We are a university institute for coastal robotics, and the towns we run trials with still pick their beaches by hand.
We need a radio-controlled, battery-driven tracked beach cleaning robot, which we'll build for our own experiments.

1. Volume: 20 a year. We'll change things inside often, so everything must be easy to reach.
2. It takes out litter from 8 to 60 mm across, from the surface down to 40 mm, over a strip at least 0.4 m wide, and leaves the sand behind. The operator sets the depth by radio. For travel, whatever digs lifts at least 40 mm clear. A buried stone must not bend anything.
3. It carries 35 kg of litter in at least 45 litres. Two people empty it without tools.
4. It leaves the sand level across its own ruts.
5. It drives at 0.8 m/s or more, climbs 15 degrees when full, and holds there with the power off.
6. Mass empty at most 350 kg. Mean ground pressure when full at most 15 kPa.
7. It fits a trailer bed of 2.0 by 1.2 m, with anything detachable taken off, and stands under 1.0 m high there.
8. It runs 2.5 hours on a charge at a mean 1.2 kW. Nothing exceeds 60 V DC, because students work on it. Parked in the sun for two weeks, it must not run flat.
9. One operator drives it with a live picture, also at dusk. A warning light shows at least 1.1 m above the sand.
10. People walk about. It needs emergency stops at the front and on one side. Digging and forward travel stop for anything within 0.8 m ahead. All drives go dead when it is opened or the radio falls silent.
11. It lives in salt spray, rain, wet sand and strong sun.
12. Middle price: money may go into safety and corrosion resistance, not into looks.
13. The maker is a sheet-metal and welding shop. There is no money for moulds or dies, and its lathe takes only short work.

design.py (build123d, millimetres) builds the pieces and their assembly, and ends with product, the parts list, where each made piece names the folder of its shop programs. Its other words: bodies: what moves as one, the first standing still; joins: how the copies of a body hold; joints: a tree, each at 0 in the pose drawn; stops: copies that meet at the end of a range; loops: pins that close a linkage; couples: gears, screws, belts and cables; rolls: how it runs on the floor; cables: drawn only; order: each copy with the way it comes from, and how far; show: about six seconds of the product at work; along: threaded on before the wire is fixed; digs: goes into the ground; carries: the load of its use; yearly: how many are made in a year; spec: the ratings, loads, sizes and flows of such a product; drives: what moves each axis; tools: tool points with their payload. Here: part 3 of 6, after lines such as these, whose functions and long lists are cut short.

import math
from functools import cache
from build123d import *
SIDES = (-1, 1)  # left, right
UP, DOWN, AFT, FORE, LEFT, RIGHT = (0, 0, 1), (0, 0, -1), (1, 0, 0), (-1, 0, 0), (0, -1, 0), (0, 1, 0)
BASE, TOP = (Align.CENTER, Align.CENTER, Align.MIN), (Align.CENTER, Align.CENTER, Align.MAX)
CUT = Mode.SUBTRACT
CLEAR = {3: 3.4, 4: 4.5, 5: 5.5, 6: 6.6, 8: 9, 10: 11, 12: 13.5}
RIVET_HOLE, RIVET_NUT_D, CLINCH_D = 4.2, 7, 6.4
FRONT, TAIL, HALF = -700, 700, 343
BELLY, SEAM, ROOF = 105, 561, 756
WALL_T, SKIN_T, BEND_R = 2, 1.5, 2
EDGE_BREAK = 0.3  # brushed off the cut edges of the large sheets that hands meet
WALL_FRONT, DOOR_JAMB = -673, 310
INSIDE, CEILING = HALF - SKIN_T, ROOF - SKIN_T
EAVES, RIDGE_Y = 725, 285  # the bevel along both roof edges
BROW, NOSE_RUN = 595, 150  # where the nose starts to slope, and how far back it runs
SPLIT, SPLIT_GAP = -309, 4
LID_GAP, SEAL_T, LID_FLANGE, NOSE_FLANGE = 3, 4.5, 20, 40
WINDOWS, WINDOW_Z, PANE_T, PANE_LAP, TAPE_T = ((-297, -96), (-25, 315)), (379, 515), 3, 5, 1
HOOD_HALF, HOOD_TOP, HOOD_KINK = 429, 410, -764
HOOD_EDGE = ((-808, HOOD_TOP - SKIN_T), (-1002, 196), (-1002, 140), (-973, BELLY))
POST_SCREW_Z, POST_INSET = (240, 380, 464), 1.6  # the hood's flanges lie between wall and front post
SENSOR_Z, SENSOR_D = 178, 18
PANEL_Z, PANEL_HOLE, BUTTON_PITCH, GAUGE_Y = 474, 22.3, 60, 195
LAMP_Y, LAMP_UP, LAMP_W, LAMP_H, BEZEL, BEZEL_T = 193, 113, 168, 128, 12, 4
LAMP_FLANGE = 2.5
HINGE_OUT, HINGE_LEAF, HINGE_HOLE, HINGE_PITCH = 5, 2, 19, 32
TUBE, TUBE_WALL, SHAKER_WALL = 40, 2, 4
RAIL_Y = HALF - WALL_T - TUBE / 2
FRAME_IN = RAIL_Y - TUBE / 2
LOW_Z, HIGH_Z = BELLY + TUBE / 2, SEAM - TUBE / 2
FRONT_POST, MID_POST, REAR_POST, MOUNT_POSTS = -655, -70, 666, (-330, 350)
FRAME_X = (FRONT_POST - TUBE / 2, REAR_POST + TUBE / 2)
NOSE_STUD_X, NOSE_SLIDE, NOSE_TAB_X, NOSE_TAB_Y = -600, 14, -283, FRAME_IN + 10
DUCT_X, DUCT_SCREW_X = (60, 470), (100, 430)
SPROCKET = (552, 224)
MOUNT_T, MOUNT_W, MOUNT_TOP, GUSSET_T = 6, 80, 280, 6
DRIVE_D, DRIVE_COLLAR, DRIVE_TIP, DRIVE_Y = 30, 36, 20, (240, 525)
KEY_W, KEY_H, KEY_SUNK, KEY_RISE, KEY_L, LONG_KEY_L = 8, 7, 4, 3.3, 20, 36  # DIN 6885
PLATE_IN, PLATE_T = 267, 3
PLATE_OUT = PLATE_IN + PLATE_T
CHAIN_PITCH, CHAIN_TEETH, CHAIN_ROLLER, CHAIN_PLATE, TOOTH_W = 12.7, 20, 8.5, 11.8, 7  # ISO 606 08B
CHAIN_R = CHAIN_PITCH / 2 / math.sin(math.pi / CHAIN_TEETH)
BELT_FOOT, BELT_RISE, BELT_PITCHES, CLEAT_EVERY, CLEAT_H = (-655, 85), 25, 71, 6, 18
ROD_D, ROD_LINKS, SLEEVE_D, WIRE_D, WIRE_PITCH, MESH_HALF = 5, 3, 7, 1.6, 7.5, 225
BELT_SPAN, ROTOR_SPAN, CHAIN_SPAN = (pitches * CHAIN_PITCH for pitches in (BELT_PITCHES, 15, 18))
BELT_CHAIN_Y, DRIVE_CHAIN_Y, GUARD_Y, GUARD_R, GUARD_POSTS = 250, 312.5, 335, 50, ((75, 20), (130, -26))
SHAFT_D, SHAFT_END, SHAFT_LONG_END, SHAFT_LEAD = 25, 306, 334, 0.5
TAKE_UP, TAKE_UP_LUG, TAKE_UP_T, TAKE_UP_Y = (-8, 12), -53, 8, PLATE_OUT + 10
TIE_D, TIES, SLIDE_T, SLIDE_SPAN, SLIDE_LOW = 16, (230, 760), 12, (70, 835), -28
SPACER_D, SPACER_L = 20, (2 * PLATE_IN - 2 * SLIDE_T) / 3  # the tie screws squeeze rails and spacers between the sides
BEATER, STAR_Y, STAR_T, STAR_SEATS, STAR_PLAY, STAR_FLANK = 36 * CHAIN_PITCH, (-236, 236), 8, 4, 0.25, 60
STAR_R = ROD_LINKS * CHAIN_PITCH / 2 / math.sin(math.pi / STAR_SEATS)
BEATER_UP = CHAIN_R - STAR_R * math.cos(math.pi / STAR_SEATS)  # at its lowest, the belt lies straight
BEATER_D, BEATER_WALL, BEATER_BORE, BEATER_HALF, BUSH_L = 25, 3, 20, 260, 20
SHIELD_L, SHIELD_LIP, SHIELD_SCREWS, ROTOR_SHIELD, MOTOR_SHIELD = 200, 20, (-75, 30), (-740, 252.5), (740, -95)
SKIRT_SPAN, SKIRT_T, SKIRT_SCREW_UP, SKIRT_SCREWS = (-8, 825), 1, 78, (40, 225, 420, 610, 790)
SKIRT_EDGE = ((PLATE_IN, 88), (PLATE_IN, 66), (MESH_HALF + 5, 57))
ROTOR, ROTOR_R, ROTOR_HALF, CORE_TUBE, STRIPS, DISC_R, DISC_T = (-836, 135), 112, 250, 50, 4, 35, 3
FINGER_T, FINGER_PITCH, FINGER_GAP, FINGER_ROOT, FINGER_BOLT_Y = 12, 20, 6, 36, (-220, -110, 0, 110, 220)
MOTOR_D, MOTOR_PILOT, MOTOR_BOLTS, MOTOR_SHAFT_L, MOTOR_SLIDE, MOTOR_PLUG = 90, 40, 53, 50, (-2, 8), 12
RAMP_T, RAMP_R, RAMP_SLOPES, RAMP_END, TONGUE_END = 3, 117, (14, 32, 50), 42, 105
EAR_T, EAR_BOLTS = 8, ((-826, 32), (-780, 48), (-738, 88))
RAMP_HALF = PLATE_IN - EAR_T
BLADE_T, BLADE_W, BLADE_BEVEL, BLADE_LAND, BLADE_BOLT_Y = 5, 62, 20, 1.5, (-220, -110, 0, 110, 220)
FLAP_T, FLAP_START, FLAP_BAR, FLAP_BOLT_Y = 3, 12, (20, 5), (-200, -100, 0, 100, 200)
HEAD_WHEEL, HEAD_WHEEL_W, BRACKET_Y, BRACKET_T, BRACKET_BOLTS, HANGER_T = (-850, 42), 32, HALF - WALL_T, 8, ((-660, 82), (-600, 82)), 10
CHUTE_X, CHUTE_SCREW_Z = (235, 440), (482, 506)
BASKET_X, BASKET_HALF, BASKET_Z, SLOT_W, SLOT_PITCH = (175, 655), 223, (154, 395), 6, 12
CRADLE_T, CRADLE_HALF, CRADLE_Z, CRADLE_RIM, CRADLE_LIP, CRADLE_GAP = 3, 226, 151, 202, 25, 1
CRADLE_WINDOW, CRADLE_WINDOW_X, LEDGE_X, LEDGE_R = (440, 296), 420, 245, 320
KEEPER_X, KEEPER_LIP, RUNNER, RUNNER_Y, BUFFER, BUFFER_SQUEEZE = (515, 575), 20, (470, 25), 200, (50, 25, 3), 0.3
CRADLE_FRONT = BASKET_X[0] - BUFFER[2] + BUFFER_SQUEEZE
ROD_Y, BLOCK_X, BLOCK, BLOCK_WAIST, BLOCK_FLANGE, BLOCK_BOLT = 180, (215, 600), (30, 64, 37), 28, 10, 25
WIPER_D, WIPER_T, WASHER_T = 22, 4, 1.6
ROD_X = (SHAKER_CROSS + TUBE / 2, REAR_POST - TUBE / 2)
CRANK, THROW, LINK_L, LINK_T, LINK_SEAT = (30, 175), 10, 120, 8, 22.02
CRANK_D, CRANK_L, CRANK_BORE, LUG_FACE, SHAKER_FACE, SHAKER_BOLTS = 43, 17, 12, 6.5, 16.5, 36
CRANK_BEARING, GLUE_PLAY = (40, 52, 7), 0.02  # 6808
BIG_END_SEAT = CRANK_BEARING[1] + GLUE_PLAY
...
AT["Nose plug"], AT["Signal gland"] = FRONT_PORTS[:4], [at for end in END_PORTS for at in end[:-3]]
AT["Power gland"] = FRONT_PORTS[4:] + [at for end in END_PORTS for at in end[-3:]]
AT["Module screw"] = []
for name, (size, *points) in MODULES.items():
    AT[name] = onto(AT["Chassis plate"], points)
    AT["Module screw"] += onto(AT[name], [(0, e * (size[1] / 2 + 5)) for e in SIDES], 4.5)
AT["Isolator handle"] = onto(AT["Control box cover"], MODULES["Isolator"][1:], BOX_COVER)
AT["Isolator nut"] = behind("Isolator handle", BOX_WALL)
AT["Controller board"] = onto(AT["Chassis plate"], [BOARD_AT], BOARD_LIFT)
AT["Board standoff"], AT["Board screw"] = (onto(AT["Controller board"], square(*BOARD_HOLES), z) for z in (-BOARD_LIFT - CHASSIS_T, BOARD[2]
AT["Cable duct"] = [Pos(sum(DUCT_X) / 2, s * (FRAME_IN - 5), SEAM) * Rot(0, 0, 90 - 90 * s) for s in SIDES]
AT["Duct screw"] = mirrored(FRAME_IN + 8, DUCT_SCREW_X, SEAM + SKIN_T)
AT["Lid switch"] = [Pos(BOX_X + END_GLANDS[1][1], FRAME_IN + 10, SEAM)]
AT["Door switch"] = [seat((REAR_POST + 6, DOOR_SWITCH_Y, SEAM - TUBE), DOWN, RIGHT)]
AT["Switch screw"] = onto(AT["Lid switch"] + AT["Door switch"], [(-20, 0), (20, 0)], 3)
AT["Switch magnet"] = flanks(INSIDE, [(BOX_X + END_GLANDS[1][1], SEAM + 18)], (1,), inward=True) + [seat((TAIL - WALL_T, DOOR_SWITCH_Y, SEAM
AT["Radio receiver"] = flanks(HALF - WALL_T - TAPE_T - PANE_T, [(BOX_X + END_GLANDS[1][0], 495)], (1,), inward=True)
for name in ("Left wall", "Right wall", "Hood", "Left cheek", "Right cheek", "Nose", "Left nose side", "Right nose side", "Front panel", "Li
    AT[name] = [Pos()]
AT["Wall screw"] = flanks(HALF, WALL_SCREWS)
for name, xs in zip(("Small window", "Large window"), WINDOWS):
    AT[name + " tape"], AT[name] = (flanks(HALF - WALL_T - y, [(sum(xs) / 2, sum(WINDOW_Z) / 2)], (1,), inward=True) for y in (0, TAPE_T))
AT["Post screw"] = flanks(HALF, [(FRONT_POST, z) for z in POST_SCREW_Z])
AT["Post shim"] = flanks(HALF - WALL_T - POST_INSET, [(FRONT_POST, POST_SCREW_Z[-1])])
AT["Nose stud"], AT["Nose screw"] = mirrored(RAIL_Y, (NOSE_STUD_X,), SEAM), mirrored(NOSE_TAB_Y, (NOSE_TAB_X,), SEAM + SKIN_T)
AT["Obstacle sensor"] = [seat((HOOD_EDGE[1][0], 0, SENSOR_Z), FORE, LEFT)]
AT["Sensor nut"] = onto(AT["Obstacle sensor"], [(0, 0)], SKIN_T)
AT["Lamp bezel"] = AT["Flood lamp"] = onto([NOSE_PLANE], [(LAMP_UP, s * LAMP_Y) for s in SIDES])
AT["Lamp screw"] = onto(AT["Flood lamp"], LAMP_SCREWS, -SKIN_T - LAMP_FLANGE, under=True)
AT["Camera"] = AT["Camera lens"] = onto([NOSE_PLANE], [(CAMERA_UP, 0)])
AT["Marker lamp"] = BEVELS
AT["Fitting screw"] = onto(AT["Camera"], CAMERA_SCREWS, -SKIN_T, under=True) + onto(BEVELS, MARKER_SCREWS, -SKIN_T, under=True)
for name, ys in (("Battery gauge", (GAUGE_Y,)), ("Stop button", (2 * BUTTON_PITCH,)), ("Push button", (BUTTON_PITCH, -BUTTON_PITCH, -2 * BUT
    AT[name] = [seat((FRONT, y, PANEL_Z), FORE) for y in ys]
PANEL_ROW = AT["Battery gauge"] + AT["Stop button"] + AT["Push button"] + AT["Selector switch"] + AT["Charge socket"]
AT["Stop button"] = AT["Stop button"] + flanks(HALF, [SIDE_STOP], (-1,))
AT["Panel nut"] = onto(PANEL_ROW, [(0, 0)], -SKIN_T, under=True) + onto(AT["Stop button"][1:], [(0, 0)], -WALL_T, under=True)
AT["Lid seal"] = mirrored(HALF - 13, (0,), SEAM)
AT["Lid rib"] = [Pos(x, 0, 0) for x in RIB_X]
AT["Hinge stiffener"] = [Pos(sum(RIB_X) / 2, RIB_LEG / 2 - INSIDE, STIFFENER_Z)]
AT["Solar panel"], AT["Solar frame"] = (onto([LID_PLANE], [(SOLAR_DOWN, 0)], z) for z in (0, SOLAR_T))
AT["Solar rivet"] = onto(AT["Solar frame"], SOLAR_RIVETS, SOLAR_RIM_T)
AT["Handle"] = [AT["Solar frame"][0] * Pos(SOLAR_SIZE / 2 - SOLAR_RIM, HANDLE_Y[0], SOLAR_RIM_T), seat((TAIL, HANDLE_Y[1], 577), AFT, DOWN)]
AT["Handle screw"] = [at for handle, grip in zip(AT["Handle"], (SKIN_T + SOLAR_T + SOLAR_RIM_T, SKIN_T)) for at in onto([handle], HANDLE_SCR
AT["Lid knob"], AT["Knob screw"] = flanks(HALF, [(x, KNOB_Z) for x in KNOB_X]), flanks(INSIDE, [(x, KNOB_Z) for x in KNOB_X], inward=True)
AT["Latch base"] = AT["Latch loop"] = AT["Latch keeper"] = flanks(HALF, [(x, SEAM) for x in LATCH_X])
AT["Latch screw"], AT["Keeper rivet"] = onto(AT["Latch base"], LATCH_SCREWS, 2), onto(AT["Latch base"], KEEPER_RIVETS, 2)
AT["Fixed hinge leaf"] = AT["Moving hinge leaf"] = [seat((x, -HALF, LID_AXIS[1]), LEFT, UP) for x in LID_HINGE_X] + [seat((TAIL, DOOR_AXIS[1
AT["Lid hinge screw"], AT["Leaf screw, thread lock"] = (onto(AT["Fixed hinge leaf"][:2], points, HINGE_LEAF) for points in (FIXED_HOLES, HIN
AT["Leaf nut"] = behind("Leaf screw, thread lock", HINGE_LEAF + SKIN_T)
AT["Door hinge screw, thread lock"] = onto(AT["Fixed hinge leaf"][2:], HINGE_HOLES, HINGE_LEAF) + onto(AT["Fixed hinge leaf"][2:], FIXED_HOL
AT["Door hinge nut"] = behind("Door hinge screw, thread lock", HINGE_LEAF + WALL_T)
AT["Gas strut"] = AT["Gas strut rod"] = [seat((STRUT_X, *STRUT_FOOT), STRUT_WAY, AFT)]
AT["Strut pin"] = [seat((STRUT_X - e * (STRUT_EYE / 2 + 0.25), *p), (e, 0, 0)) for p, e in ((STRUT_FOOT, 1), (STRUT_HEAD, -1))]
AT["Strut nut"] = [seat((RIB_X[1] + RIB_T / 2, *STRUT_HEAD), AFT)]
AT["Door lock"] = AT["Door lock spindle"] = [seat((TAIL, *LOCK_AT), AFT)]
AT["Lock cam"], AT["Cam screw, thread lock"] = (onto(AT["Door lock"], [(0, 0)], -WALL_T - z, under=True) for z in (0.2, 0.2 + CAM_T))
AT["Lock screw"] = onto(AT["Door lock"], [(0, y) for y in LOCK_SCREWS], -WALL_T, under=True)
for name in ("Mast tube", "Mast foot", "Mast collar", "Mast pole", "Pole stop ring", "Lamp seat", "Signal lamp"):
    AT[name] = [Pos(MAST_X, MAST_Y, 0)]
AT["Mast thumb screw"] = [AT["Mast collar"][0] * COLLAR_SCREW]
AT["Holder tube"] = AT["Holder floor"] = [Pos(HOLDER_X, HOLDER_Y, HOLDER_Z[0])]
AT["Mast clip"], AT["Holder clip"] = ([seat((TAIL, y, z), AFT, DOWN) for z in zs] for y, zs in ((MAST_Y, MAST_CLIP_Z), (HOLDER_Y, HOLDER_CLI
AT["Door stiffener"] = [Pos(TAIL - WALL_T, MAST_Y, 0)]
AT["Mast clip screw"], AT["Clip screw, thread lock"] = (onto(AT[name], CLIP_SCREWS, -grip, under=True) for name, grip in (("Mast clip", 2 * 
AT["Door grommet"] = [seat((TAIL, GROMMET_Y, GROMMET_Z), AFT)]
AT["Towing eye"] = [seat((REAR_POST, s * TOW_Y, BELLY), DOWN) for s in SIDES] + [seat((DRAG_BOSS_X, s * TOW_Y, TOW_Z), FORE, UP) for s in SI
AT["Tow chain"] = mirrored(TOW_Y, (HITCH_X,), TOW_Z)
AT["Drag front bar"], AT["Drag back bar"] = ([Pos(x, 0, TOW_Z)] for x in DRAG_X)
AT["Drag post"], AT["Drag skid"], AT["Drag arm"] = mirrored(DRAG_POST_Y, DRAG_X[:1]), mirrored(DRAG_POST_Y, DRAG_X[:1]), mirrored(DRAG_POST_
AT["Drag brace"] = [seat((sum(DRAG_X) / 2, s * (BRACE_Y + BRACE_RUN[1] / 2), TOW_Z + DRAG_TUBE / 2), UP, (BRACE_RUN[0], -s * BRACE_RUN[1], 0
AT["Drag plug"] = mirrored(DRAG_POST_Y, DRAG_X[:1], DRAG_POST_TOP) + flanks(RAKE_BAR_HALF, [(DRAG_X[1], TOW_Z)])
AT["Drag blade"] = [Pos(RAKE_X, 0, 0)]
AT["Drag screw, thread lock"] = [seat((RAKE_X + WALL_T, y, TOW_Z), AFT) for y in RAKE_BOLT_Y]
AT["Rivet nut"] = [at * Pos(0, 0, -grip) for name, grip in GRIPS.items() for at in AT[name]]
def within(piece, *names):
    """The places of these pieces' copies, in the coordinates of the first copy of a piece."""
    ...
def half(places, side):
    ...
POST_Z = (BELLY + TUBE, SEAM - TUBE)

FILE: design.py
def chain_strand(span, pins, z, scalloped, gap_angle):
    """Feature: 08B roller chain round two sprockets that have a tooth gap at gap_angle; the rollers that enter or leave one are left out"""
    seats = [Pos(*polar((x, 0), CHAIN_R, gap_angle + 360 * k / CHAIN_TEETH)) for x in (0, span) for k in range(CHAIN_TEETH)]
    rollers = [at for at in pins if 30 < at.position.X < span - 30] + [at for at in seats if not 0 < at.position.X < span]
    wheels, high = [(0, 0, CHAIN_R), (span, 0, CHAIN_R)], CHAIN_PLATE / 2
    with BuildSketch() as plates:
        add(loop(wheels, high - scalloped * 1.5) - loop(wheels, scalloped * 1.5 - high))
        if scalloped:
            with Locations(*pins):
                Circle(high)
    for s in SIDES:
        extrude(Pos(0, 0, z + s * 5.5) * plates.sketch, 1.6, both=True)
    with Locations(*[at * Pos(0, 0, z) for at in rollers]):
        Cylinder(CHAIN_ROLLER / 2, 9)


def roller_chain(span, gap_angle):
    with BuildPart() as part:
        chain_strand(span, chain_pins(span, -CHAIN_PITCH * CHAIN_TEETH * gap_angle / 360), 0, True, gap_angle)
    return part.part


def make_sieve_belt():
    """Eye links of 1.6 wire, 5.9 apart, on a 5 mm rod at every third pin of two edge chains, with a cleat on every sixth rod
    and a wear sleeve where a star runs. The links are drawn as endless wires on the rods"""
    pins = chain_pins(BELT_SPAN, BEATER - ROD_LINKS * CHAIN_PITCH / 2)
    rods, wheels, top = pins[::ROD_LINKS], [(0, 0, CHAIN_R), (BELT_SPAN, 0, CHAIN_R)], ROD_D / 2 + 0.05 + WIRE_D
    wire, selvedge = (extrude(loop(wheels, top) - loop(wheels, low), WIRE_D / 2, both=True, mode=Mode.PRIVATE) for low in (top - WIRE_D, 0))
    with BuildPart() as part:
        for s in SIDES:
            chain_strand(BELT_SPAN, pins, s * BELT_CHAIN_Y, False, 90 - BELT_RISE)
        with Locations(*rods):
            Cylinder(ROD_D / 2, 2 * BELT_CHAIN_Y - 11)
            with Locations(*[(0, 0, y) for y in STAR_Y]):
                Cylinder(SLEEVE_D / 2, STAR_T - 1)
        add([Pos(0, 0, s * MESH_HALF) * selvedge for s in SIDES])
        with Locations(*[at * Pos(0, top - 0.5) for at in rods[2::CLEAT_EVERY]]):
            Box(2, CLEAT_H - top + 0.5, 2 * MESH_HALF, align=(Align.CENTER, Align.MIN, Align.CENTER))
        add([Pos(0, 0, k * WIRE_PITCH - MESH_HALF) * wire for k in range(1, round(2 * MESH_HALF / WIRE_PITCH))])
    return part.part

def make_slide_rail():
    """Two of them carry the belt's rods in thirds. The notch clears the beater."""
    (first, last), top, notch = SLIDE_SPAN, CHAIN_R - ROD_D / 2 - 0.1, BEATER_D + 4
    with BuildPart() as part:
        with BuildSketch() as outline:
            Polygon((first, top - 8), (first, top - 22), (TIES[0] - 20, -TIE_D), (BEATER, SLIDE_LOW), (TIES[1] + 20, -TIE_D), (last, top - 22), (last, top - 8), (last - 40, top), (first + 40, top), align=None)
            with Locations((BEATER, BEATER_UP + notch / 2)):
                SlotCenterToCenter(notch, notch, rotation=90, mode=CUT)
            with Locations(*[(s, 0) for s in TIES]):
                Circle(TIE_D / 2 + 0.1, mode=CUT)
        extrude(amount=SLIDE_T / 2, both=True)
    return part.part


def make_rail_spacer():
    return round_tube(SPACER_D, 1.5, -SPACER_L / 2, SPACER_L / 2)


MOTOR_LENGTH = {"Rotor gearmotor": 235, "Belt gearmotor": 225}


def planetary_gearmotor(length):
    with BuildPart() as part:
        spin((0, 3), (MOTOR_PILOT / 2, 3), (MOTOR_PILOT / 2, 0), (MOTOR_D / 2, 0), (MOTOR_D / 2, -88), (MOTOR_D / 2 - 6, -92), (MOTOR_D / 2 - 6, -98), (43, -98), (43, 8 - length), (35, -length), (0, -length))
        barrel(18, -length - MOTOR_PLUG, -length)
        barrel(SHAFT_D + 0.2, -20, 3, mode=CUT)
        barrel(40.2, -40.1, -19.9, mode=CUT)
        holes(6, 14, onto([Pos()], square(MOTOR_BOLTS)))
    return part.part


def make_rotor_gearmotor():
    return planetary_gearmotor(MOTOR_LENGTH["Rotor gearmotor"])


def make_belt_gearmotor():
    return planetary_gearmotor(MOTOR_LENGTH["Belt gearmotor"])


def make_gearmotor_output():
    with BuildPart() as part:
        barrel(SHAFT_D, -20, MOTOR_SHAFT_L)
        barrel(40, -40, -20)
        keyways(SHAFT_D, KEY_L, [MOTOR_KEY_Y - PLATE_IN])
    return part.part


def make_chain_guard():
    inner = GUARD_R - SKIN_T
    with BuildPart() as part:
        folded(SKIN_T, UP, *strip(Plane.YZ, ((-inner, 0), (inner, 0)), 0, ROTOR_SPAN), *(strip(Plane.YZ, ((s * inner, 0), (s * inner, -30)), 0, ROTOR_SPAN)[0] for s in SIDES))
        with BuildSketch():
            SlotCenterPoint((ROTOR_SPAN / 2, 0), (0, 0), 2 * (inner - BEND_R))
        extrude(amount=SKIN_T)
        holes(CLEAR[5], SKIN_T, onto([Pos()], GUARD_POSTS, SKIN_T))
    return part.part


ROD_THREAD = 20


def tapped_rod(length):
    with BuildPart() as part:
        Cylinder(TIE_D / 2, length)
        blind_threads(8, ROD_THREAD, [Pos(0, 0, length / 2), Pos(0, 0, -length / 2) * Rot(180, 0, 0)])
    return part.part


def make_tie_bar():
    return tapped_rod(2 * PLATE_IN)


def make_beater_tube():
    with BuildPart() as part:
        Cylinder(BEATER_D / 2, 2 * BEATER_HALF)
        Cylinder(BEATER_D / 2 - BEATER_WALL, 2 * BEATER_HALF, mode=CUT)
        holes(BEATER_BORE, BUSH_L + 2, [seat((0, 0, s * BEATER_HALF), (0, 0, s)) for s in SIDES])
    return part.part


def make_beater_bush():
    r, out, collar = TIE_D / 2 + 0.1, BEATER_BORE / 2 + 0.04, PLATE_IN - BEATER_HALF - 0.5
    with BuildPart() as part:
        spin((r, -BUSH_L), (out - 0.5, -BUSH_L), (out, 0.5 - BUSH_L), (out, 0), (14, 0), (14, collar), (r, collar))
    return part.part


def make_beater_star():
    """A square sprocket that the belt's rods turn: every rod is thrown up by 8 as it goes over, eleven a second."""
    root = polar((0, 0), SLEEVE_D / 2 + STAR_PLAY, 90 + STAR_FLANK)
    tip = polar(root, 2 * SLEEVE_D, STAR_FLANK)
    with BuildPart() as part:
        with BuildSketch():
            Circle(STAR_R + SLEEVE_D / 2)
            with PolarLocations(STAR_R + STAR_PLAY, STAR_SEATS, 180 / STAR_SEATS):
                Circle(SLEEVE_D / 2 + STAR_PLAY, mode=CUT)
                Polygon((root[0], -root[1]), (tip[0], -tip[1]), tip, root, align=None, mode=CUT)
            Circle(BEATER_D / 2 + 0.1, mode=CUT)
        extrude(amount=STAR_T / 2, both=True)
    return part.part


def make_sand_shield():
    """One lies over the rotor and one over the motors under the belt."""
    with BuildPart() as part:
        folded(SKIN_T, DOWN, *strip(Plane.YZ, ((-PLATE_IN, 0), (PLATE_IN, 0)), -SHIELD_L / 2, SHIELD_L / 2),
               *(strip(Plane.YZ, ((s * PLATE_IN, 0), (s * PLATE_IN, -SHIELD_LIP)), -SHIELD_L / 2, SHIELD_L / 2)[0] for s in SIDES))
        holes(CLINCH_D, PLATE_T + SKIN_T, SHIELD_HOLES)
    return part.part


def skirt(side):
    """A roof over an edge chain, which leads the sand on to the mesh."""
    with BuildPart() as part:
        folded(SKIRT_T, (0, -side, 0), *strip(Plane.YZ, [(side * y, z) for y, z in SKIRT_EDGE], *SKIRT_SPAN))
        holes(CLEAR[5], SKIRT_T, seen_from(BELT_PLANE, half(AT["Skirt screw"], side)))
    return part.part


def make_left_skirt():
    return skirt(-1)


def make_right_skirt():
    return skirt(1)


def make_take_up_lug():
    with BuildPart() as part:
        block((PLATE_OUT - TAKE_UP_Y, 13), (-13, 13), (0, TAKE_UP_T))
        barrel(CLEAR[8], 0, TAKE_UP_T, mode=CUT)
    return part.part


def make_rotor_core():
    with BuildPart() as part:
        box_tube(Plane.XY, CORE_TUBE, TUBE_WALL, -ROTOR_HALF, ROTOR_HALF)
        holes(RIVET_NUT_D, TUBE_WALL, onto(CORE_FACES, FINGER_HOLES))
    return part.part


def make_rotor_disc():
    with BuildPart() as part:
        with BuildSketch():
            Circle(DISC_R)
            Circle(SHAFT_D / 2 + 0.1, mode=CUT)
        extrude(amount=DISC_T / 2, both=True)
    return part.part


STRIP_HALF = ROTOR_HALF - FINGER_GAP / 2


def make_finger_strip():
    """Nothing backs the fingers: they fold round the core, and let a stone or bottle of 70 through."""
    tip = round(math.sqrt(ROTOR_R ** 2 - (CORE_TUBE / 2 + FINGER_T) ** 2))
    with BuildPart() as part:
        with BuildSketch():
            Polygon((-16, -STRIP_HALF), (tip, -STRIP_HALF), (tip, STRIP_HALF), (-16, STRIP_HALF), align=None)
            with Locations((tip, 0)):
                with GridLocations(0, FINGER_PITCH, 1, 2 * ROTOR_HALF // FINGER_PITCH - 1):
                    SlotOverall(2 * (tip - FINGER_ROOT), FINGER_GAP, mode=CUT)
            with Locations(*FINGER_HOLES):
                Circle(0.75 * FINGER_T / 2, mode=CUT)
        extrude(amount=FINGER_T)
    return part.part


def make_finger_clamp():
    with BuildPart() as part:
        with BuildSketch():
            RectangleRounded(20, 2 * STRIP_HALF, 3)
            with Locations(*FINGER_HOLES):
                Circle(CLEAR[5] / 2, mode=CUT)
        extrude(amount=WALL_T)
    return part.part


def make_ramp():
    """It follows the fingers' sweep. The belt's cleats pass between its two tongues, which cover the edge chains."""
    lip = [tuple((LIP_PLANE * Pos(t, y)).position) for t, y in ((0, RAMP_HALF), (TONGUE_END, RAMP_HALF), (TONGUE_END, MESH_HALF + 3), (RAMP_END, MESH_HALF + 3))]
    with BuildPart() as part:
        folded(RAMP_T, DOWN, *strip(Plane.XZ, (polar(RAMP_KNEES[0], -45, RAMP_SLOPES[0]), *RAMP_KNEES), -RAMP_HALF, RAMP_HALF), across(*lip), radius=4)
        holes(CLEAR[6], RAMP_T, AT["Blade screw, thread lock"])
        holes(CLEAR[5], RAMP_T, AT["Flap screw, thread lock"])
    return part.part


def make_ramp_ear():
    with BuildPart() as part:
        with BuildSketch(Plane.XZ) as outline:
            Polygon((-838, 7), (-786, 20), (-753, 41), (-716, 86), (-738, 104), (-786, 61), (-838, 44), align=None)
            fillet(outline.vertices(), 5)
            with Locations(*EAR_BOLTS):
                Circle(4, mode=CUT)
        extrude(amount=EAR_T / 2, both=True)
    return part.part


def flap_strip(wide, thick, hole, edge_break=0):
    with BuildPart() as part:
        with BuildSketch():
            with Locations((wide / 2, 0)):
                RectangleRounded(wide, 2 * MESH_HALF + 2, 3)
            with Locations(*FLAP_HOLES):
                Circle(hole / 2, mode=CUT)
        extrude(amount=thick)
        break_edges(part.part, thick, edge_break)
    return part.part


def make_transfer_flap():
    """It closes the gap from the ramp to within 3 of the mesh; each cleat lifts it in passing."""
    return flap_strip(TONGUE_END - FLAP_START, FLAP_T, CLEAR[5])


def make_flap_bar(edge_break=EDGE_BREAK):
    return flap_strip(*FLAP_BAR, 5, edge_break)


BLADE_HALF = RAMP_HALF - 4


def make_blade():
    """Its bevel ends in a blunt land: it parts sand, and doesn't cut a foot."""
    with BuildPart() as part:
        with BuildSketch(Plane.XZ):
            Polygon((0, 0), (BLADE_W, 0), (BLADE_W, BLADE_T), ((BLADE_T - BLADE_LAND) / math.tan(math.radians(BLADE_BEVEL)), BLADE_T), (0, BLADE_LAND), align=None)
        extrude(amount=BLADE_HALF, both=True)
        holes(6, BLADE_T, onto([Pos()], BLADE_HOLES, BLADE_T))
    return part.part


def make_wheel_bracket():
    """It takes a head wheel's load straight into the frame."""
    (x, z), back = BRACKET_BOLTS
    with BuildPart() as part:
        with BuildSketch(Plane.XZ):
            add(loop([(*HEAD_WHEEL, 16), (*back, 18), (x - 20, z, 20)]))
            with Locations(*BRACKET_BOLTS):
                Circle(CLEAR[10] / 2, mode=CUT)
            with Locations(HEAD_WHEEL):
                Circle(4, mode=CUT)
        extrude(amount=BRACKET_T / 2, both=True)
    return part.part


def make_wheel_stub():
    length, bore = HEAD_WHEEL_W + 0.5, CLEAR[8] / 2
    with BuildPart() as part:
        spin((bore, 0), (7.4, 0), (7.9, 0.5), (7.9, length), (18, length), (18, length + 2), (15, STUB_L), (bore, STUB_L))
    return part.part


def make_head_wheel():
    r = HEAD_WHEEL[1]
    with BuildPart() as part:
        spin((8, 0), (14, 0), (14, 6), (r - 4, 6), (r, 10), (r, HEAD_WHEEL_W - 4), (r - 4, HEAD_WHEEL_W), (8, HEAD_WHEEL_W))
    return part.part


def chute(side):
    """Leads the litter past the track motor into the basket."""
    with BuildPart() as part:
        folded(SKIN_T, (0, -side, 0), *strip(Plane.YZ, [(side * y, z) for y, z in ((FRAME_IN, 518), (FRAME_IN, 466), (BASKET_HALF - 15, BASKET_Z[1] + 8))], *CHUTE_X))
        holes(CLEAR[5], SKIN_T, half(AT["Chute screw"], side))
    return part.part


def make_left_chute():
    return chute(-1)


def make_right_chute():
    return chute(1)


# ================================================================ shaker and basket
def open_box(thick, xs, y, floor, rim, ends=(0, 1), gap=0.25, crest=(), more=()):
    """Feature: a tray by its inside sizes, with both long sides and the listed ends folded up; crest shapes the sides' rim."""
    sides = [upright(((xs[0] + gap, floor), (xs[1] - gap, floor), (xs[1] - gap, rim), *crest, (xs[0] + gap, rim)), s * y) for s in SIDES]
    fronts = [[(xs[k], gap - y, floor), (xs[k], y - gap, floor), (xs[k], y - gap, rim), (xs[k], gap - y, rim)] for k in ends]
    folded(thick, DOWN, [(xs[0], -y, floor), (xs[1], -y, floor), (xs[1], y, floor), (xs[0], y, floor)], *sides, *fronts, *more, radius=max(BEND_R, thick + (thick >= 3)))

def make_guide_rod():
    return tapped_rod(ROD_X[1] - ROD_X[0] - WASHER_T)


BLOCK_BORE, BLOCK_AXIS = TIE_D + 0.3, LOW_Z - (CRADLE_Z - CRADLE_T - BLOCK[2])


def make_guide_block():
    with BuildPart() as part:
        with BuildSketch(Plane.YZ) as section:
            Rectangle(BLOCK_WAIST, BLOCK[2], align=(Align.CENTER, Align.MIN))
            with Locations((0, BLOCK[2] - BLOCK_FLANGE / 2)):
                Rectangle(BLOCK[1], BLOCK_FLANGE)
            fillet(section.vertices().group_by(Axis.Y)[1].sort_by(Axis.X)[1:3], 5)
            with Locations((0, BLOCK_AXIS)):
                Circle(BLOCK_BORE / 2, mode=CUT)
        extrude(amount=BLOCK[0] / 2, both=True)
        holes(CLEAR[6], BLOCK_FLANGE, mirrored(BLOCK_BOLT, z=BLOCK[2]))
        holes(WIPER_D, WIPER_T, within("Guide block", "Rod wiper")[:2])
    return part.part


def make_cradle(edge_break=EDGE_BREAK):
    """Its solid ledges roof the guide rods. The lips of its two uprights keep the drawn basket from tipping.
    Its front, with a lip above and a bowed ledge below, is the beam that the link shakes."""
    (near, far), top = KEEPER_X, BASKET_Z[1] + 2
    lips = [strip(Plane.YZ, ((s * CRADLE_HALF, top), (s * (CRADLE_HALF - KEEPER_LIP), top)), near, far)[0] for s in SIDES]
    lips += strip(Plane.XZ, ((CRADLE_FRONT, CRADLE_RIM), (CRADLE_FRONT - CRADLE_LIP, CRADLE_RIM)), CRADLE_GAP - CRADLE_HALF, CRADLE_HALF - CRADLE_GAP)
    with BuildPart() as part:
        open_box(CRADLE_T, (CRADLE_FRONT, BASKET_X[1]), CRADLE_HALF, CRADLE_Z, CRADLE_RIM, ends=(0,), gap=CRADLE_GAP, crest=((far, CRADLE_RIM), (far, top), (near, top), (near, CRADLE_RIM)), more=lips)
        with BuildSketch(Plane.XY.offset(CRADLE_Z)) as window:
            with Locations((CRADLE_WINDOW_X, 0)):
                Rectangle(*CRADLE_WINDOW)
            with Locations((LEDGE_X - LEDGE_R, 0)):
                Circle(LEDGE_R, mode=CUT)
            fillet([corner for corner in window.vertices() if abs(corner.Y) > 1], 20)
        extrude(amount=-CRADLE_T, mode=CUT)
        holes(6, CRADLE_T, AT["Block stud"], -CRADLE_T)
        holes(PLUNGER_D + 1, PAD_T + CRADLE_T, AT["Index plunger"])
        break_edges(part.part, CRADLE_T, edge_break)
    return part.part


def pad(wide, long, thick):
    with BuildPart() as part:
        Box(wide, long, thick, align=BASE)
    return part.part


def make_cradle_lug():
    """Its heel follows the cradle's bend, so that the link pushes straight into the floor; its top is welded under the lip."""
    (x, z), root, floor, bend = LINK_PINS[1], CRADLE_FRONT - CRADLE_T, CRADLE_Z - CRADLE_T, 2 * CRADLE_T + 0.5
    heel, top = root + CRADLE_T / 2, CRADLE_RIM - CRADLE_T - 0.5
    with BuildPart() as part:
        with BuildSketch(Plane.XZ) as outline:
            Polygon((heel, floor), (heel, top), (CRADLE_FRONT - CRADLE_LIP + 5, top), (x - 13, z + 7), (x - 13, z - 7), (x - 3, floor), align=None)
            with Locations((root, floor)):
                RectangleRounded(4 * bend, top - floor + 2 * bend, bend, align=Align.MIN, mode=CUT)
            fillet(outline.vertices().group_by(Axis.Y)[-1].sort_by(Axis.X)[-1], bend - CRADLE_T + 1)
            with Locations((x, z)):
                Circle(4, mode=CUT)
        extrude(amount=LINK_T / 2, both=True)
    return part.part


def make_basket(edge_break=EDGE_BREAK):
    """49 litres, with 6 mm slots between the guide rods and in the walls. It goes in either way round: each side has a hole that
    locks it home and one that stops it half drawn. Its four corner seams are TIG welded, and drawn open"""
    xs, y, floor, middle = (BASKET_X[0] + SKIN_T, BASKET_X[1] - SKIN_T), BASKET_HALF - SKIN_T, BASKET_Z[0] + SKIN_T, sum(BASKET_X) / 2
    catches = [seat((middle - s * (PLUNGER[0] - drawn - middle), s * BASKET_HALF, PLUNGER[1]), (0, s, 0)) for s in SIDES for drawn in (0, BASKET_STOP)]
    with BuildPart() as part:
        open_box(SKIN_T, xs, y, floor, BASKET_Z[1])
        with BuildSketch(Plane.XY.offset(floor)):
            with Locations((middle, 0)):
                with GridLocations(104, SLOT_PITCH, 4, 24):
                    SlotOverall(94, SLOT_W)
        extrude(amount=-SKIN_T, mode=CUT)
        with BuildSketch(Plane.XZ):
            with Locations((middle, 268)):
                with GridLocations(2 * SLOT_PITCH, 0, 17, 1):
                    SlotOverall(106, SLOT_W, rotation=90)
        extrude(amount=BASKET_HALF, both=True, mode=CUT)
        with BuildSketch(*[Plane(at) for at in AT["Hand grip"]]):
            SlotOverall(*HAND_HOLE)
        extrude(amount=-SKIN_T, mode=CUT)
        holes(PLUNGER_PIN + 0.4, SKIN_T, catches)
        break_edges(part.part, SKIN_T, edge_break)
    return part.part


def make_basket_rib():
    y = BASKET_HALF - SKIN_T - 0.2
    with BuildPart() as part:
        with BuildSketch(Plane.YZ):
            Polygon((4 - y, 0), (y - 4, 0), (y, 4), (y, 25), (-y, 25), (-y, 4), align=None)
        extrude(amount=WALL_T / 2, both=True)
    return part.part


def make_hand_pocket():
    """It keeps the litter from the hand hole, and from the fingers in it; litter slides off its roof.
    Its corner seams are TIG welded, and drawn open"""
    (low, back, top), y, rim, gap = POCKET_X, POCKET_HALF, -SKIN_T, 0.25
    deep = rim - POCKET_DEEP
    end = ((low + gap, deep), (back - gap, deep), (top - gap, rim), (low + gap, rim))
    with BuildPart() as part:
        folded(SKIRT_T, AFT, *strip(Plane.XZ, ((top, rim), (back, deep), (low, deep), (low, rim)), -y, y), *(upright(end, s * y) for s in SIDES))
        holes(6, SKIRT_T, [seat((low, 0, rim - POCKET_DEEP / 2), AFT)])  # drain
    return part.part


def make_hand_grip():
    wide, high = HAND_HOLE
    with BuildPart() as part:
        for grow, z0, z1 in ((0, -SKIN_T, 0), (8, 0, 2), (8, -SKIN_T - 2, -SKIN_T)):
            with BuildSketch(Plane.XY.offset(z0)):
                SlotOverall(wide + grow, high + grow)
                SlotOverall(wide - 5, high - 5, mode=CUT)
            extrude(amount=z1 - z0)
    return part.part


def make_plunger_pad():
    with BuildPart() as part:
        with BuildSketch():
            RectangleRounded(26, 30, 3)
            Circle(PLUNGER_D / 2, mode=CUT)
        extrude(amount=PAD_T)
    return part.part


PLUNGER_REACH = PAD_T + CRADLE_T


def make_index_plunger():
    with BuildPart() as part:
        barrel(PLUNGER_D, -PLUNGER_REACH, 0)
        hexagon(19, 0, 24)
        barrel(PLUNGER_PIN + 0.1, -PLUNGER_REACH, 24, mode=CUT)
        barrel(13.1, 1.9, 6.1 + PLUNGER_OUT, mode=CUT)
    return part.part


def make_index_plunger_pin():
    """Its bevel faces the door, so the basket pushes home past it and can't come out until the knob is pulled."""
    r, tip = PLUNGER_PIN / 2, -PLUNGER_REACH - PLUNGER_OUT
    with BuildPart() as part:
        spin((0, tip), (r, tip), (r, 2), (6.5, 2), (6.5, 6), (r, 6), (r, 24.1), (8, 24.1), (8, 32), (12, 36), (12, 41), (0, 43))
        with BuildSketch(Plane.XZ):
            Polygon((1 - r, tip), (r + 1, tip), (r + 1, tip + PLUNGER_OUT + 1), align=None)
        extrude(amount=r + 1, both=True, mode=CUT)
    return part.part


SHAKER_MOTOR_L = 170


def make_shaker_gearmotor():
    with BuildPart() as part:
        spin((0, 3), (14, 3), (14, 0), (31, 0), (31, -60), (28, -63), (28, 6 - SHAKER_MOTOR_L), (8, 6 - SHAKER_MOTOR_L), (8, -SHAKER_MOTOR_L), (0, -SHAKER_MOTOR_L))
        barrel(CRANK_BORE + 0.2, -10, 3, mode=CUT)
        barrel(24.2, -25.1, -9.9, mode=CUT)
        holes(5, 10, onto([Pos()], square(SHAKER_BOLTS)))
    return part.part


def make_shaker_gearmotor_output():
    with BuildPart() as part:
        barrel(CRANK_BORE - 0.03, -10, 27)
        barrel(24, -25, -10)
        block((CRANK_BORE / 2 - 1, 7), (-6, 6), (12, 27), CUT)
    return part.part


CRANK_RELIEF = 14  # the set screw's hole is opened out so deep


def make_crank():
    """An eccentric, so that the link runs over the motor's shaft and close to its bearing."""
    bore, _, wide = CRANK_BEARING
    r, out = (bore - GLUE_PLAY) / 2, CRANK_D / 2
    mouth = seat((out, 0, CRANK_SCREW.position.Z), AFT)
    with BuildPart() as part:
        spin((0, 0), (r - SHAFT_LEAD, 0), (r, SHAFT_LEAD), (r, wide), (out, wide), (out, CRANK_L - 1), (out - 1, CRANK_L), (0, CRANK_L))
        with Locations(seat((-THROW, 0, 0), DOWN)):
            CounterSinkHole(CRANK_BORE / 2, CRANK_BORE / 2 + SHAFT_LEAD, CRANK_L, 90)
        holes(6, out + THROW, [mouth])
        holes(CLEAR[6], CRANK_RELIEF, [mouth])
    return part.part


def make_link():
    with BuildPart() as part:
        with BuildSketch() as outline:
            with Locations((LINK_L / 2, 0)):
                Rectangle(LINK_L, 16)
            Circle(CRANK_BEARING[1] / 2 + 6)
            with Locations((LINK_L, 0)):
                Circle(17)
            fillet(outline.vertices(), 15)
            Circle(BIG_END_SEAT / 2, mode=CUT)  # 6808 seat
            with Locations((LINK_L, 0)):
                Circle(LINK_SEAT / 2, mode=CUT)  # 608 seat
        extrude(amount=LINK_T / 2, both=True)
    return part.part


def make_link_spacer():
    with BuildPart() as part:
        spin((4.1, 0), (6, 0), (6, LUG_FACE - 3.5), (4.1, LUG_FACE - 3.5))
    return part.part


# ================================================================ electrics
def make_battery():
    with BuildPart() as part:
        Box(*BATTERY, align=BASE)
        fillet(part.edges(), 8)
        for s in SIDES:
            barrel(20, BATTERY[2], BATTERY[2] + 10, Pos(TERMINAL[0], s * TERMINAL[1]))  # M8 terminals
    return part.part


def make_battery_tray():
    x, y, wall = TRAY_HALF_X, BATTERY[1] / 2 + 1, FRAME_IN - WALL_T
    with BuildPart() as part:
        folded(WALL_T, DOWN, *strip(Plane.YZ, ((-y, 0), (y, 0)), -x, x),
               *(facet for s in SIDES for facet in strip(Plane.YZ, ((s * y, 0), (s * wall, 115), (s * wall, SEAM - BATTERY_Z - 5)), 3 - x, x - 3)),
               *([(e * x, 3 - y, 0), (e * x, y - 3, 0), (e * x, y - 3, TRAY_LIP), (e * x, 3 - y, TRAY_LIP)] for e in SIDES))
        holes(CLEAR[5], WALL_T, within("Battery tray", "Tray screw"))
        holes(CLINCH_D, 2 * WALL_T, within("Battery tray", "Strap screw"))
        with BuildSketch():
            with GridLocations(0, 150, 1, 3):
                RectangleRounded(190, 120, 15)
        extrude(amount=-WALL_T, mode=CUT)
    return part.part


def make_battery_strap():
    x = TRAY_HALF_X + WALL_T
    with BuildPart() as part:
        folded(WALL_T, FORE, *strip(Plane.XZ, ((-x, TRAY_LIP - 24), (-x, BATTERY[2]), (x, BATTERY[2]), (x, TRAY_LIP - 24)), -15, 15))
        with BuildSketch(Plane.YZ):
            with Locations((0, STRAP_SCREW_Z)):
                SlotCenterToCenter(4, CLEAR[5], rotation=90)  # the strap is pressed down on the battery before it is screwed
        extrude(amount=x + WALL_T, both=True, mode=CUT)
    return part.part


def box_shell(high, floor, wall=BOX_WALL):
    """Feature: one layer of the enclosure, with its corner pillars."""
    with BuildSketch() as outside:
        RectangleRounded(*BOX[:2], 8)
    with BuildSketch(Plane.XY.offset(floor)) as inside:
        Rectangle(BOX[0] - 2 * BOX_WALL, BOX[1] - 2 * BOX_WALL)
        with Locations(*BOX_CORNERS):
            Rectangle(14, 14, mode=CUT)
    extrude(outside.sketch, high)
    extrude(inside.sketch, high - wall, mode=CUT)


def make_control_box():
    with BuildPart() as part:
        box_shell(BOX[2], BOX_WALL)
        holes(5, 14, onto([Pos()], BOX_CORNERS, BOX[2]))
        with Locations(*within("Control box", "Box screw")):
            Box(22, 2 * (BOX_SCREW_Y - BOX[1] / 2), BOX_FOOT, align=TOP)
        with Locations(*square(*CHASSIS_SCREWS)):
            Cylinder(6, CHASSIS_LIFT, align=BASE)
        holes(CLEAR[5], BOX_FOOT, within("Control box", "Box screw"))
        holes(5, CHASSIS_T + CHASSIS_LIFT - 1.2, within("Control box", "Chassis screw"))
        for name, d in GLAND_D.items():
            holes(d, BOX_WALL, within("Control box", name))
    return part.part


def make_box_gasket():
    with BuildPart() as part:
        box_shell(GASKET_T, 0, 0)
        holes(CLEAR[5], GASKET_T, onto([Pos()], BOX_CORNERS, GASKET_T))
    return part.part


def make_control_box_cover():
    with BuildPart() as part:
        box_shell(BOX_COVER, 0)
        holes(CLEAR[5], BOX_COVER, onto([Pos()], BOX_CORNERS, BOX_COVER))
        holes(PANEL_HOLE, BOX_WALL, within("Control box cover", "Isolator handle"))
    return part.part


def make_chassis_plate():
    with BuildPart() as part:
        with BuildSketch():
            RectangleRounded(BOX[0] - 12, BOX[1] - 38, 6)
        extrude(amount=-CHASSIS_T)
        holes(CLEAR[5], CHASSIS_T, within("Chassis plate", "Chassis screw"))
        holes(4, 10, within("Chassis plate", "Module screw"))
        holes(4.2, 12, within("Chassis plate", "Board screw"))
    return part.part


def module(name):
    """A bought unit on two screw ears, with a terminal strip at each end of its top."""
    wide, long, high = MODULES[name][0]
    with BuildPart() as part:
        with BuildSketch():
            RectangleRounded(wide, long, 3)
        extrude(amount=high - 8)
        with Locations(*mirrored(long / 2 - 8, z=high - 8)):
            Box(wide - 6, 12, 8, align=BASE)
        Box(min(wide, 40) - 8, long + 20, 4.5, align=BASE)
        holes(CLEAR[4], 4.5, mirrored(long / 2 + 5, z=4.5))
    return part.part


def make_isolator():
    """Its shaft reaches up into the handle on the cover."""
    with BuildPart() as part:
        add(module("Isolator"))
        barrel(8, 10, AT["Isolator handle"][0].position.Z - CHASSIS_Z - 4)
    return part.part

def make_isolator_handle():
    with BuildPart() as part:
        spin((4.2, -2), (4.2, -14), (11, -14), (11, 0), (22, 0), (22, 8), (18, 12), (0, 12), (0, -2))
        block((-20, 20), (-4, 4), (8, 26))
    return part.part


def make_controller_board():
    with BuildPart() as part:
        with BuildSketch():
            RectangleRounded(*BOARD[:2], 3)
            with Locations(*square(*BOARD_HOLES)):
                Circle(1.6, mode=CUT)
        extrude(amount=BOARD[2])
    return part.part


def cable_gland(name, bore=0, length=23):
    """Without a bore it is a potted socket with its plug screwed on."""
    d = GLAND_D[name]
    with BuildPart() as part:
        barrel(d, -GLAND_BACK, 0)
        hexagon(d + 4, 0, 5)
        spin((0, 5), (d / 2 + 1, 5), (d / 2 + 1, length - 5), (d / 2 - 1, length), (0, length))
        if bore:
            barrel(bore, -GLAND_BACK, length, mode=CUT)
    return part.part


SENSOR_BACK = 20


def make_obstacle_sensor():
    with BuildPart() as part:
        barrel(SENSOR_D, 0, SKIN_T + 4.5)
        block((-14, 40), (-12, 12), (-SENSOR_BACK, 0))
    return part.part


def make_cable_duct():
    length = (DUCT_X[1] - DUCT_X[0]) / 2
    with BuildPart() as part:
        folded(SKIN_T, DOWN, *strip(Plane.YZ, ((-20, SKIN_T), (20, SKIN_T)), -length, length), *(strip(Plane.YZ, ((s * 20, SKIN_T), (s * 20, 22)), -length, length)[0] for s in SIDES))
        holes(CLEAR[5], SKIN_T, within("Cable duct", "Duct screw")[:2])
    return part.part


def make_safety_switch():
    with BuildPart() as part:
        Box(52, 14, 3, align=BASE)
        Box(28, 14, 22, align=BASE)
        holes(CLEAR[5], 3, within("Lid switch", "Switch screw")[:2])
    return part.part


def potted(wide, long, high):
    with BuildPart() as part:
        with BuildSketch():
            RectangleRounded(wide, long, 3)
        extrude(amount=high)
    return part.part


def make_switch_magnet():
    return potted(30, 14, 14)


def make_radio_receiver():
    return potted(50, 28, 16)


# ================================================================ skins
def side_wall(side, edge_break):
    mine = lambda *names: half([at for name in names for at in AT[name]], side)
    with BuildPart() as part:
        folded(WALL_T, (0, -side, 0), *strip(Plane.XY, ((WALL_FRONT, side * HALF), (TAIL, side * HALF), (TAIL, side * DOOR_JAMB)), BELLY, SEAM))
        holes(CLEAR[5], WALL_T, mine("Wall screw", "Post screw"))
        holes(CLEAR[5], 2 + WALL_T, mine("Latch screw"))
        holes(16, WALL_T, mine("Gearmotor screw, thread lock"), -WALL_T)
        holes(34, WALL_T, mine("Lifting eye"), -WALL_T)
        with BuildSketch(Plane.XZ):  # notches, so that it lifts off with the track in place
            with Locations(*[(x, BELLY) for x in MOUNT_POSTS]):
                RectangleRounded(MOUNT_W + 4, 2 * (MOUNT_TOP + 2 - BELLY), 7)
            with Locations((SPROCKET[0], BELLY)):
                SlotCenterToCenter(2 * (SPROCKET[1] - BELLY), DRIVE_COLLAR + 4, rotation=90)
        extrude(amount=HALF, both=True, mode=CUT)
        if side < 0:
            holes(CLEAR[5], HINGE_LEAF + WALL_T, AT["Lid hinge screw"])
            holes(PANEL_HOLE, WALL_T, AT["Stop button"][1:])
        else:
            holes(CLINCH_D, HINGE_LEAF + WALL_T, AT["Door hinge screw, thread lock"][6:])
            with BuildSketch(Plane.XZ.offset(-HALF)):
                for x0, x1 in WINDOWS:
                    with Locations(((x0 + x1) / 2, sum(WINDOW_Z) / 2)):
                        RectangleRounded(x1 - x0, WINDOW_Z[1] - WINDOW_Z[0], 4)
            extrude(amount=WALL_T, mode=CUT)
        break_edges(part.part, WALL_T, edge_break)
    return part.part


def make_left_wall(edge_break=EDGE_BREAK):
    return side_wall(-1, edge_break)


def make_right_wall(edge_break=EDGE_BREAK):
    return side_wall(1, edge_break)


def glazing(xs, thick, rim_only=False):
    wide, high = xs[1] - xs[0], WINDOW_Z[1] - WINDOW_Z[0]
    with BuildPart() as part:
        with BuildSketch():
            RectangleRounded(wide + 2 * PANE_LAP, high + 2 * PANE_LAP, 3)
            if rim_only:
                RectangleRounded(wide, high, 4, mode=CUT)
        extrude(amount=thick)
    return part.part


def make_small_window():
    return glazing(WINDOWS[0], PANE_T)


def make_large_window():
    return glazing(WINDOWS[1], PANE_T)


def make_small_window_tape():
    return glazing(WINDOWS[0], TAPE_T, True)


def make_large_window_tape():
    return glazing(WINDOWS[1], TAPE_T, True)


HOOD_IN, HOOD_BACK, FLANGE_Y = HOOD_HALF - SKIN_T, FRAME_X[0] - 5, HALF - WALL_T - POST_INSET


def make_hood(edge_break=EDGE_BREAK):
    front, top = HOOD_EDGE[0]
    plan = ((front, HOOD_IN), (HOOD_KINK, HOOD_IN), (HOOD_BACK, FLANGE_Y))
    with BuildPart() as part:
        folded(SKIN_T, UP, [(x, y, top) for x, y in plan] + [(x, -y, top) for x, y in reversed(plan)], *strip(Plane.XZ, HOOD_EDGE, -HOOD_IN, HOOD_IN))
        holes(SENSOR_D + 0.5, SKIN_T, AT["Sensor nut"])
        break_edges(part.part, SKIN_T, edge_break)
    return part.part


def cheek(side, edge_break):
    top = HOOD_EDGE[0][1]
    with BuildPart() as part:
        folded(SKIN_T, (0, side, 0), upright((*HOOD_EDGE, (HOOD_KINK, BELLY), (HOOD_KINK, top)), side * HOOD_IN),
               *strip(Plane.XY, ((HOOD_KINK, side * HOOD_IN), (HOOD_BACK, side * FLANGE_Y)), BELLY, top),
               *strip(Plane.XY, ((HOOD_BACK, side * FLANGE_Y), (FRONT_POST + 15, side * FLANGE_Y)), POST_Z[0] + 10, top))
        holes(CLEAR[5] + 1, WALL_T + POST_INSET, half(AT["Post screw"], side))
        break_edges(part.part, SKIN_T, edge_break)
    return part.part


def make_left_cheek(edge_break=EDGE_BREAK):
    return cheek(-1, edge_break)


def make_right_cheek(edge_break=EDGE_BREAK):
    return cheek(1, edge_break)


def across(*points):
    """A facet that is symmetric about the middle, from its (x, y, z) corners on the right."""
    return [*points, *((x, -y, z) for x, y, z in reversed(points))]


NOSE_END, LID_START = SPLIT - SPLIT_GAP / 2, SPLIT + SPLIT_GAP / 2


def make_nose(edge_break=EDGE_BREAK):
    brow, eaves, ridge = (NOSE_FOOT.X, INSIDE, BROW), (NOSE_EAVES_X, INSIDE, EAVES), (NOSE_HEAD.X, RIDGE_Y, CEILING)
    with BuildPart() as part:
        folded(SKIN_T, UP, across(brow, eaves, ridge), across((NOSE_FOOT.X, INSIDE, SEAM), brow), across(ridge, (NOSE_END, RIDGE_Y, CEILING)))
        with Locations(*AT["Flood lamp"]):
            Box(LAMP_H, LAMP_W, SKIN_T, align=TOP, mode=CUT)
        holes(CLEAR[4], 6, AT["Lamp screw"] + AT["Fitting screw"][:len(CAMERA_SCREWS)])
        holes(16.5, SKIN_T, AT["Camera"])
        break_edges(part.part, SKIN_T, edge_break)
    return part.part


def nose_side(side, edge_break):
    """Its flange hooks on a stud by a key hole, and ends in a tab under the lid: two screws free the nose and the battery."""
    y, foot, inner, tab = side * INSIDE, SEAM + SKIN_T, INSIDE - NOSE_FLANGE, INSIDE - LID_FLANGE - 1
    flange = ((NOSE_FOOT.X, INSIDE), (NOSE_END, INSIDE), (NOSE_END, tab), (NOSE_TAB_X + 10, tab), (NOSE_TAB_X + 10, inner), (NOSE_FOOT.X, inner))
    with BuildPart() as part:
        folded(SKIN_T, (0, side, 0), upright(((NOSE_FOOT.X, foot), (NOSE_END, foot), (NOSE_END, EAVES), (NOSE_EAVES_X, EAVES), (NOSE_FOOT.X, BROW)), y),
               [(NOSE_EAVES_X, y, EAVES), (NOSE_END, y, EAVES), (NOSE_END, side * RIDGE_Y, CEILING), (NOSE_HEAD.X, side * RIDGE_Y, CEILING)],
               [(a, side * b, foot) for a, b in flange])
        holes(CLEAR[5], SKIN_T, half(AT["Nose screw"], side))
        with BuildSketch(Plane.XY.offset(SEAM)):
            with Locations((NOSE_STUD_X + NOSE_SLIDE / 2, side * RAIL_Y)):
                SlotCenterToCenter(NOSE_SLIDE, 8.5)
            with Locations((NOSE_STUD_X + NOSE_SLIDE, side * RAIL_Y)):
                Circle(8)
        extrude(amount=SKIN_T, mode=CUT)
        holes(CLEAR[4], SKIN_T, half(AT["Fitting screw"][len(CAMERA_SCREWS):], side))
        holes(12.5, SKIN_T, half(BEVELS, side))
        break_edges(part.part, SKIN_T, edge_break)
    return part.part


def make_left_nose_side(edge_break=EDGE_BREAK):
    return nose_side(-1, edge_break)


def make_right_nose_side(edge_break=EDGE_BREAK):
    return nose_side(1, edge_break)


def make_front_panel(edge_break=EDGE_BREAK):
    with BuildPart() as part:
        folded(SKIN_T, RIGHT, *strip(Plane.XY, ((WALL_FRONT - 1, -HALF), (FRONT, -HALF), (FRONT, HALF), (WALL_FRONT - 1, HALF)), HOOD_TOP + 1, SEAM))
        holes(PANEL_HOLE, SKIN_T, PANEL_ROW)
        break_edges(part.part, SKIN_T, edge_break)
    return part.part


def make_lamp_bezel():
    with BuildPart() as part:
        with BuildSketch():
            RectangleRounded(LAMP_H + 2 * BEZEL, LAMP_W + 2 * BEZEL, 8)
            RectangleRounded(LAMP_H, LAMP_W, 5, mode=CUT)
            with Locations(*LAMP_SCREWS):
                Circle(2, mode=CUT)
        extrude(amount=BEZEL_T)
    return part.part


def make_flood_lamp():
    with BuildPart() as part:
        with BuildSketch(Plane.XY.offset(-20)):
            RectangleRounded(LAMP_H - 1, LAMP_W - 1, 5)
        extrude(amount=21.5)
        with Locations((0, 0, -SKIN_T)):
            Box(LAMP_H + 2 * BEZEL, LAMP_W + 2 * BEZEL, LAMP_FLANGE, align=TOP)
        holes(CLEAR[4], LAMP_FLANGE, onto([Pos()], LAMP_SCREWS, -SKIN_T))
    return part.part


CAMERA_BALL = (-55, 0, 92)
CAMERA_GAZE = seat(CAMERA_BALL, tuple(Vector(-0.8, 0, 0.6)), RIGHT)


def make_camera():
    housing = seat(CAMERA_BALL, AFT)
    with BuildPart() as part:
        with BuildSketch():
            RectangleRounded(96, 84, 22)
        extrude(amount=26)
        fillet(part.edges().group_by(Axis.Z)[-1], 8)
        with BuildSketch(Plane.XY.offset(20)):
            RectangleRounded(58, 56, 20)
        extrude(amount=60)
        with BuildSketch(housing * Plane.XZ.location):
            with BuildLine():
                ThreePointArc((0, -52), polar((0, 0), 52, -45), (52, 0))
                Line((52, 0), (50, 62))
                ThreePointArc((50, 62), (41, 84), (20, 93))
                Polyline((20, 93), (0, 93), (0, -52))
            make_face()
        revolve(axis=Axis(CAMERA_BALL, AFT))
        for s in SIDES:
            barrel(11, 30, 175, Pos(0, s * 45, -26) * housing)
        barrel(58, 41, 60, CAMERA_GAZE, CUT)
        barrel(14, -8, 0)
        holes(4, 10, onto([Pos()], CAMERA_SCREWS, under=True))
    return part.part


def make_camera_lens():
    with BuildPart() as part:
        barrel(57.8, 41, 45, CAMERA_GAZE)
        barrel(18, 45, 47, CAMERA_GAZE)
        with Locations(*[CAMERA_GAZE * Pos(*polar((0, 0), 19, a), 45) for a in range(0, 360, 60)]):
            Cylinder(3.5, 1, align=BASE)
    return part.part


def make_marker_lamp():
    """A teardrop, blunt in front."""
    front, back, r, lift = 48, 88, 27, 7
    widest = (front - back) / 2
    with BuildPart() as part:
        with BuildSketch(Plane.XY.offset(lift)):
            with Locations((widest, 0)):
                Ellipse(back, r)
                Rectangle(back, 2 * r, align=(Align.MAX, Align.CENTER), mode=CUT)
                Ellipse(front, r)
            split(bisect_by=Plane.XZ, keep=Keep.BOTTOM)
        revolve(axis=Axis((0, 0, lift), AFT))
        split(bisect_by=Plane.XY)
        barrel(11, -8, 0)
        holes(4, 10, onto([Pos()], MARKER_SCREWS, under=True))
    return part.part


PANEL_BARREL = 42


def panel_fitting(*head):
    """Feature: a 22 mm panel barrel (IEC 60947-5-1) under a round head."""
    spin((0, -PANEL_BARREL), (9, -PANEL_BARREL), (9, -14), (11, -14), (11, 0), *head)


def make_stop_button():
    with BuildPart() as part:
        panel_fitting((15, 0), (15, 10), (10, 12), (10, 18), (20, 19), (20, 27), (14, 32), (0, 34))
    return part.part


def make_push_button():
    with BuildPart() as part:
        panel_fitting((15, 0), (15, 9), (12, 11), (12, 14), (0, 15))
    return part.part


def make_selector_switch():
    with BuildPart() as part:
        panel_fitting((15, 0), (15, 9), (12, 12), (0, 12))
        Box(7, 26, 26, align=BASE)
    return part.part


def square_fitting(relief):
    with BuildPart() as part:
        panel_fitting((0, 0))
        with BuildSketch():
            RectangleRounded(54, 40, 4)
        extrude(amount=6)
        block((-21, 21), (-14, 14), (6, 6 + relief), Mode.ADD if relief > 0 else CUT)
    return part.part


def make_battery_gauge():
    return square_fitting(-1.5)


def make_charge_socket():
    return square_fitting(3)


LID_FOOT = SEAM + LID_GAP + SKIN_T
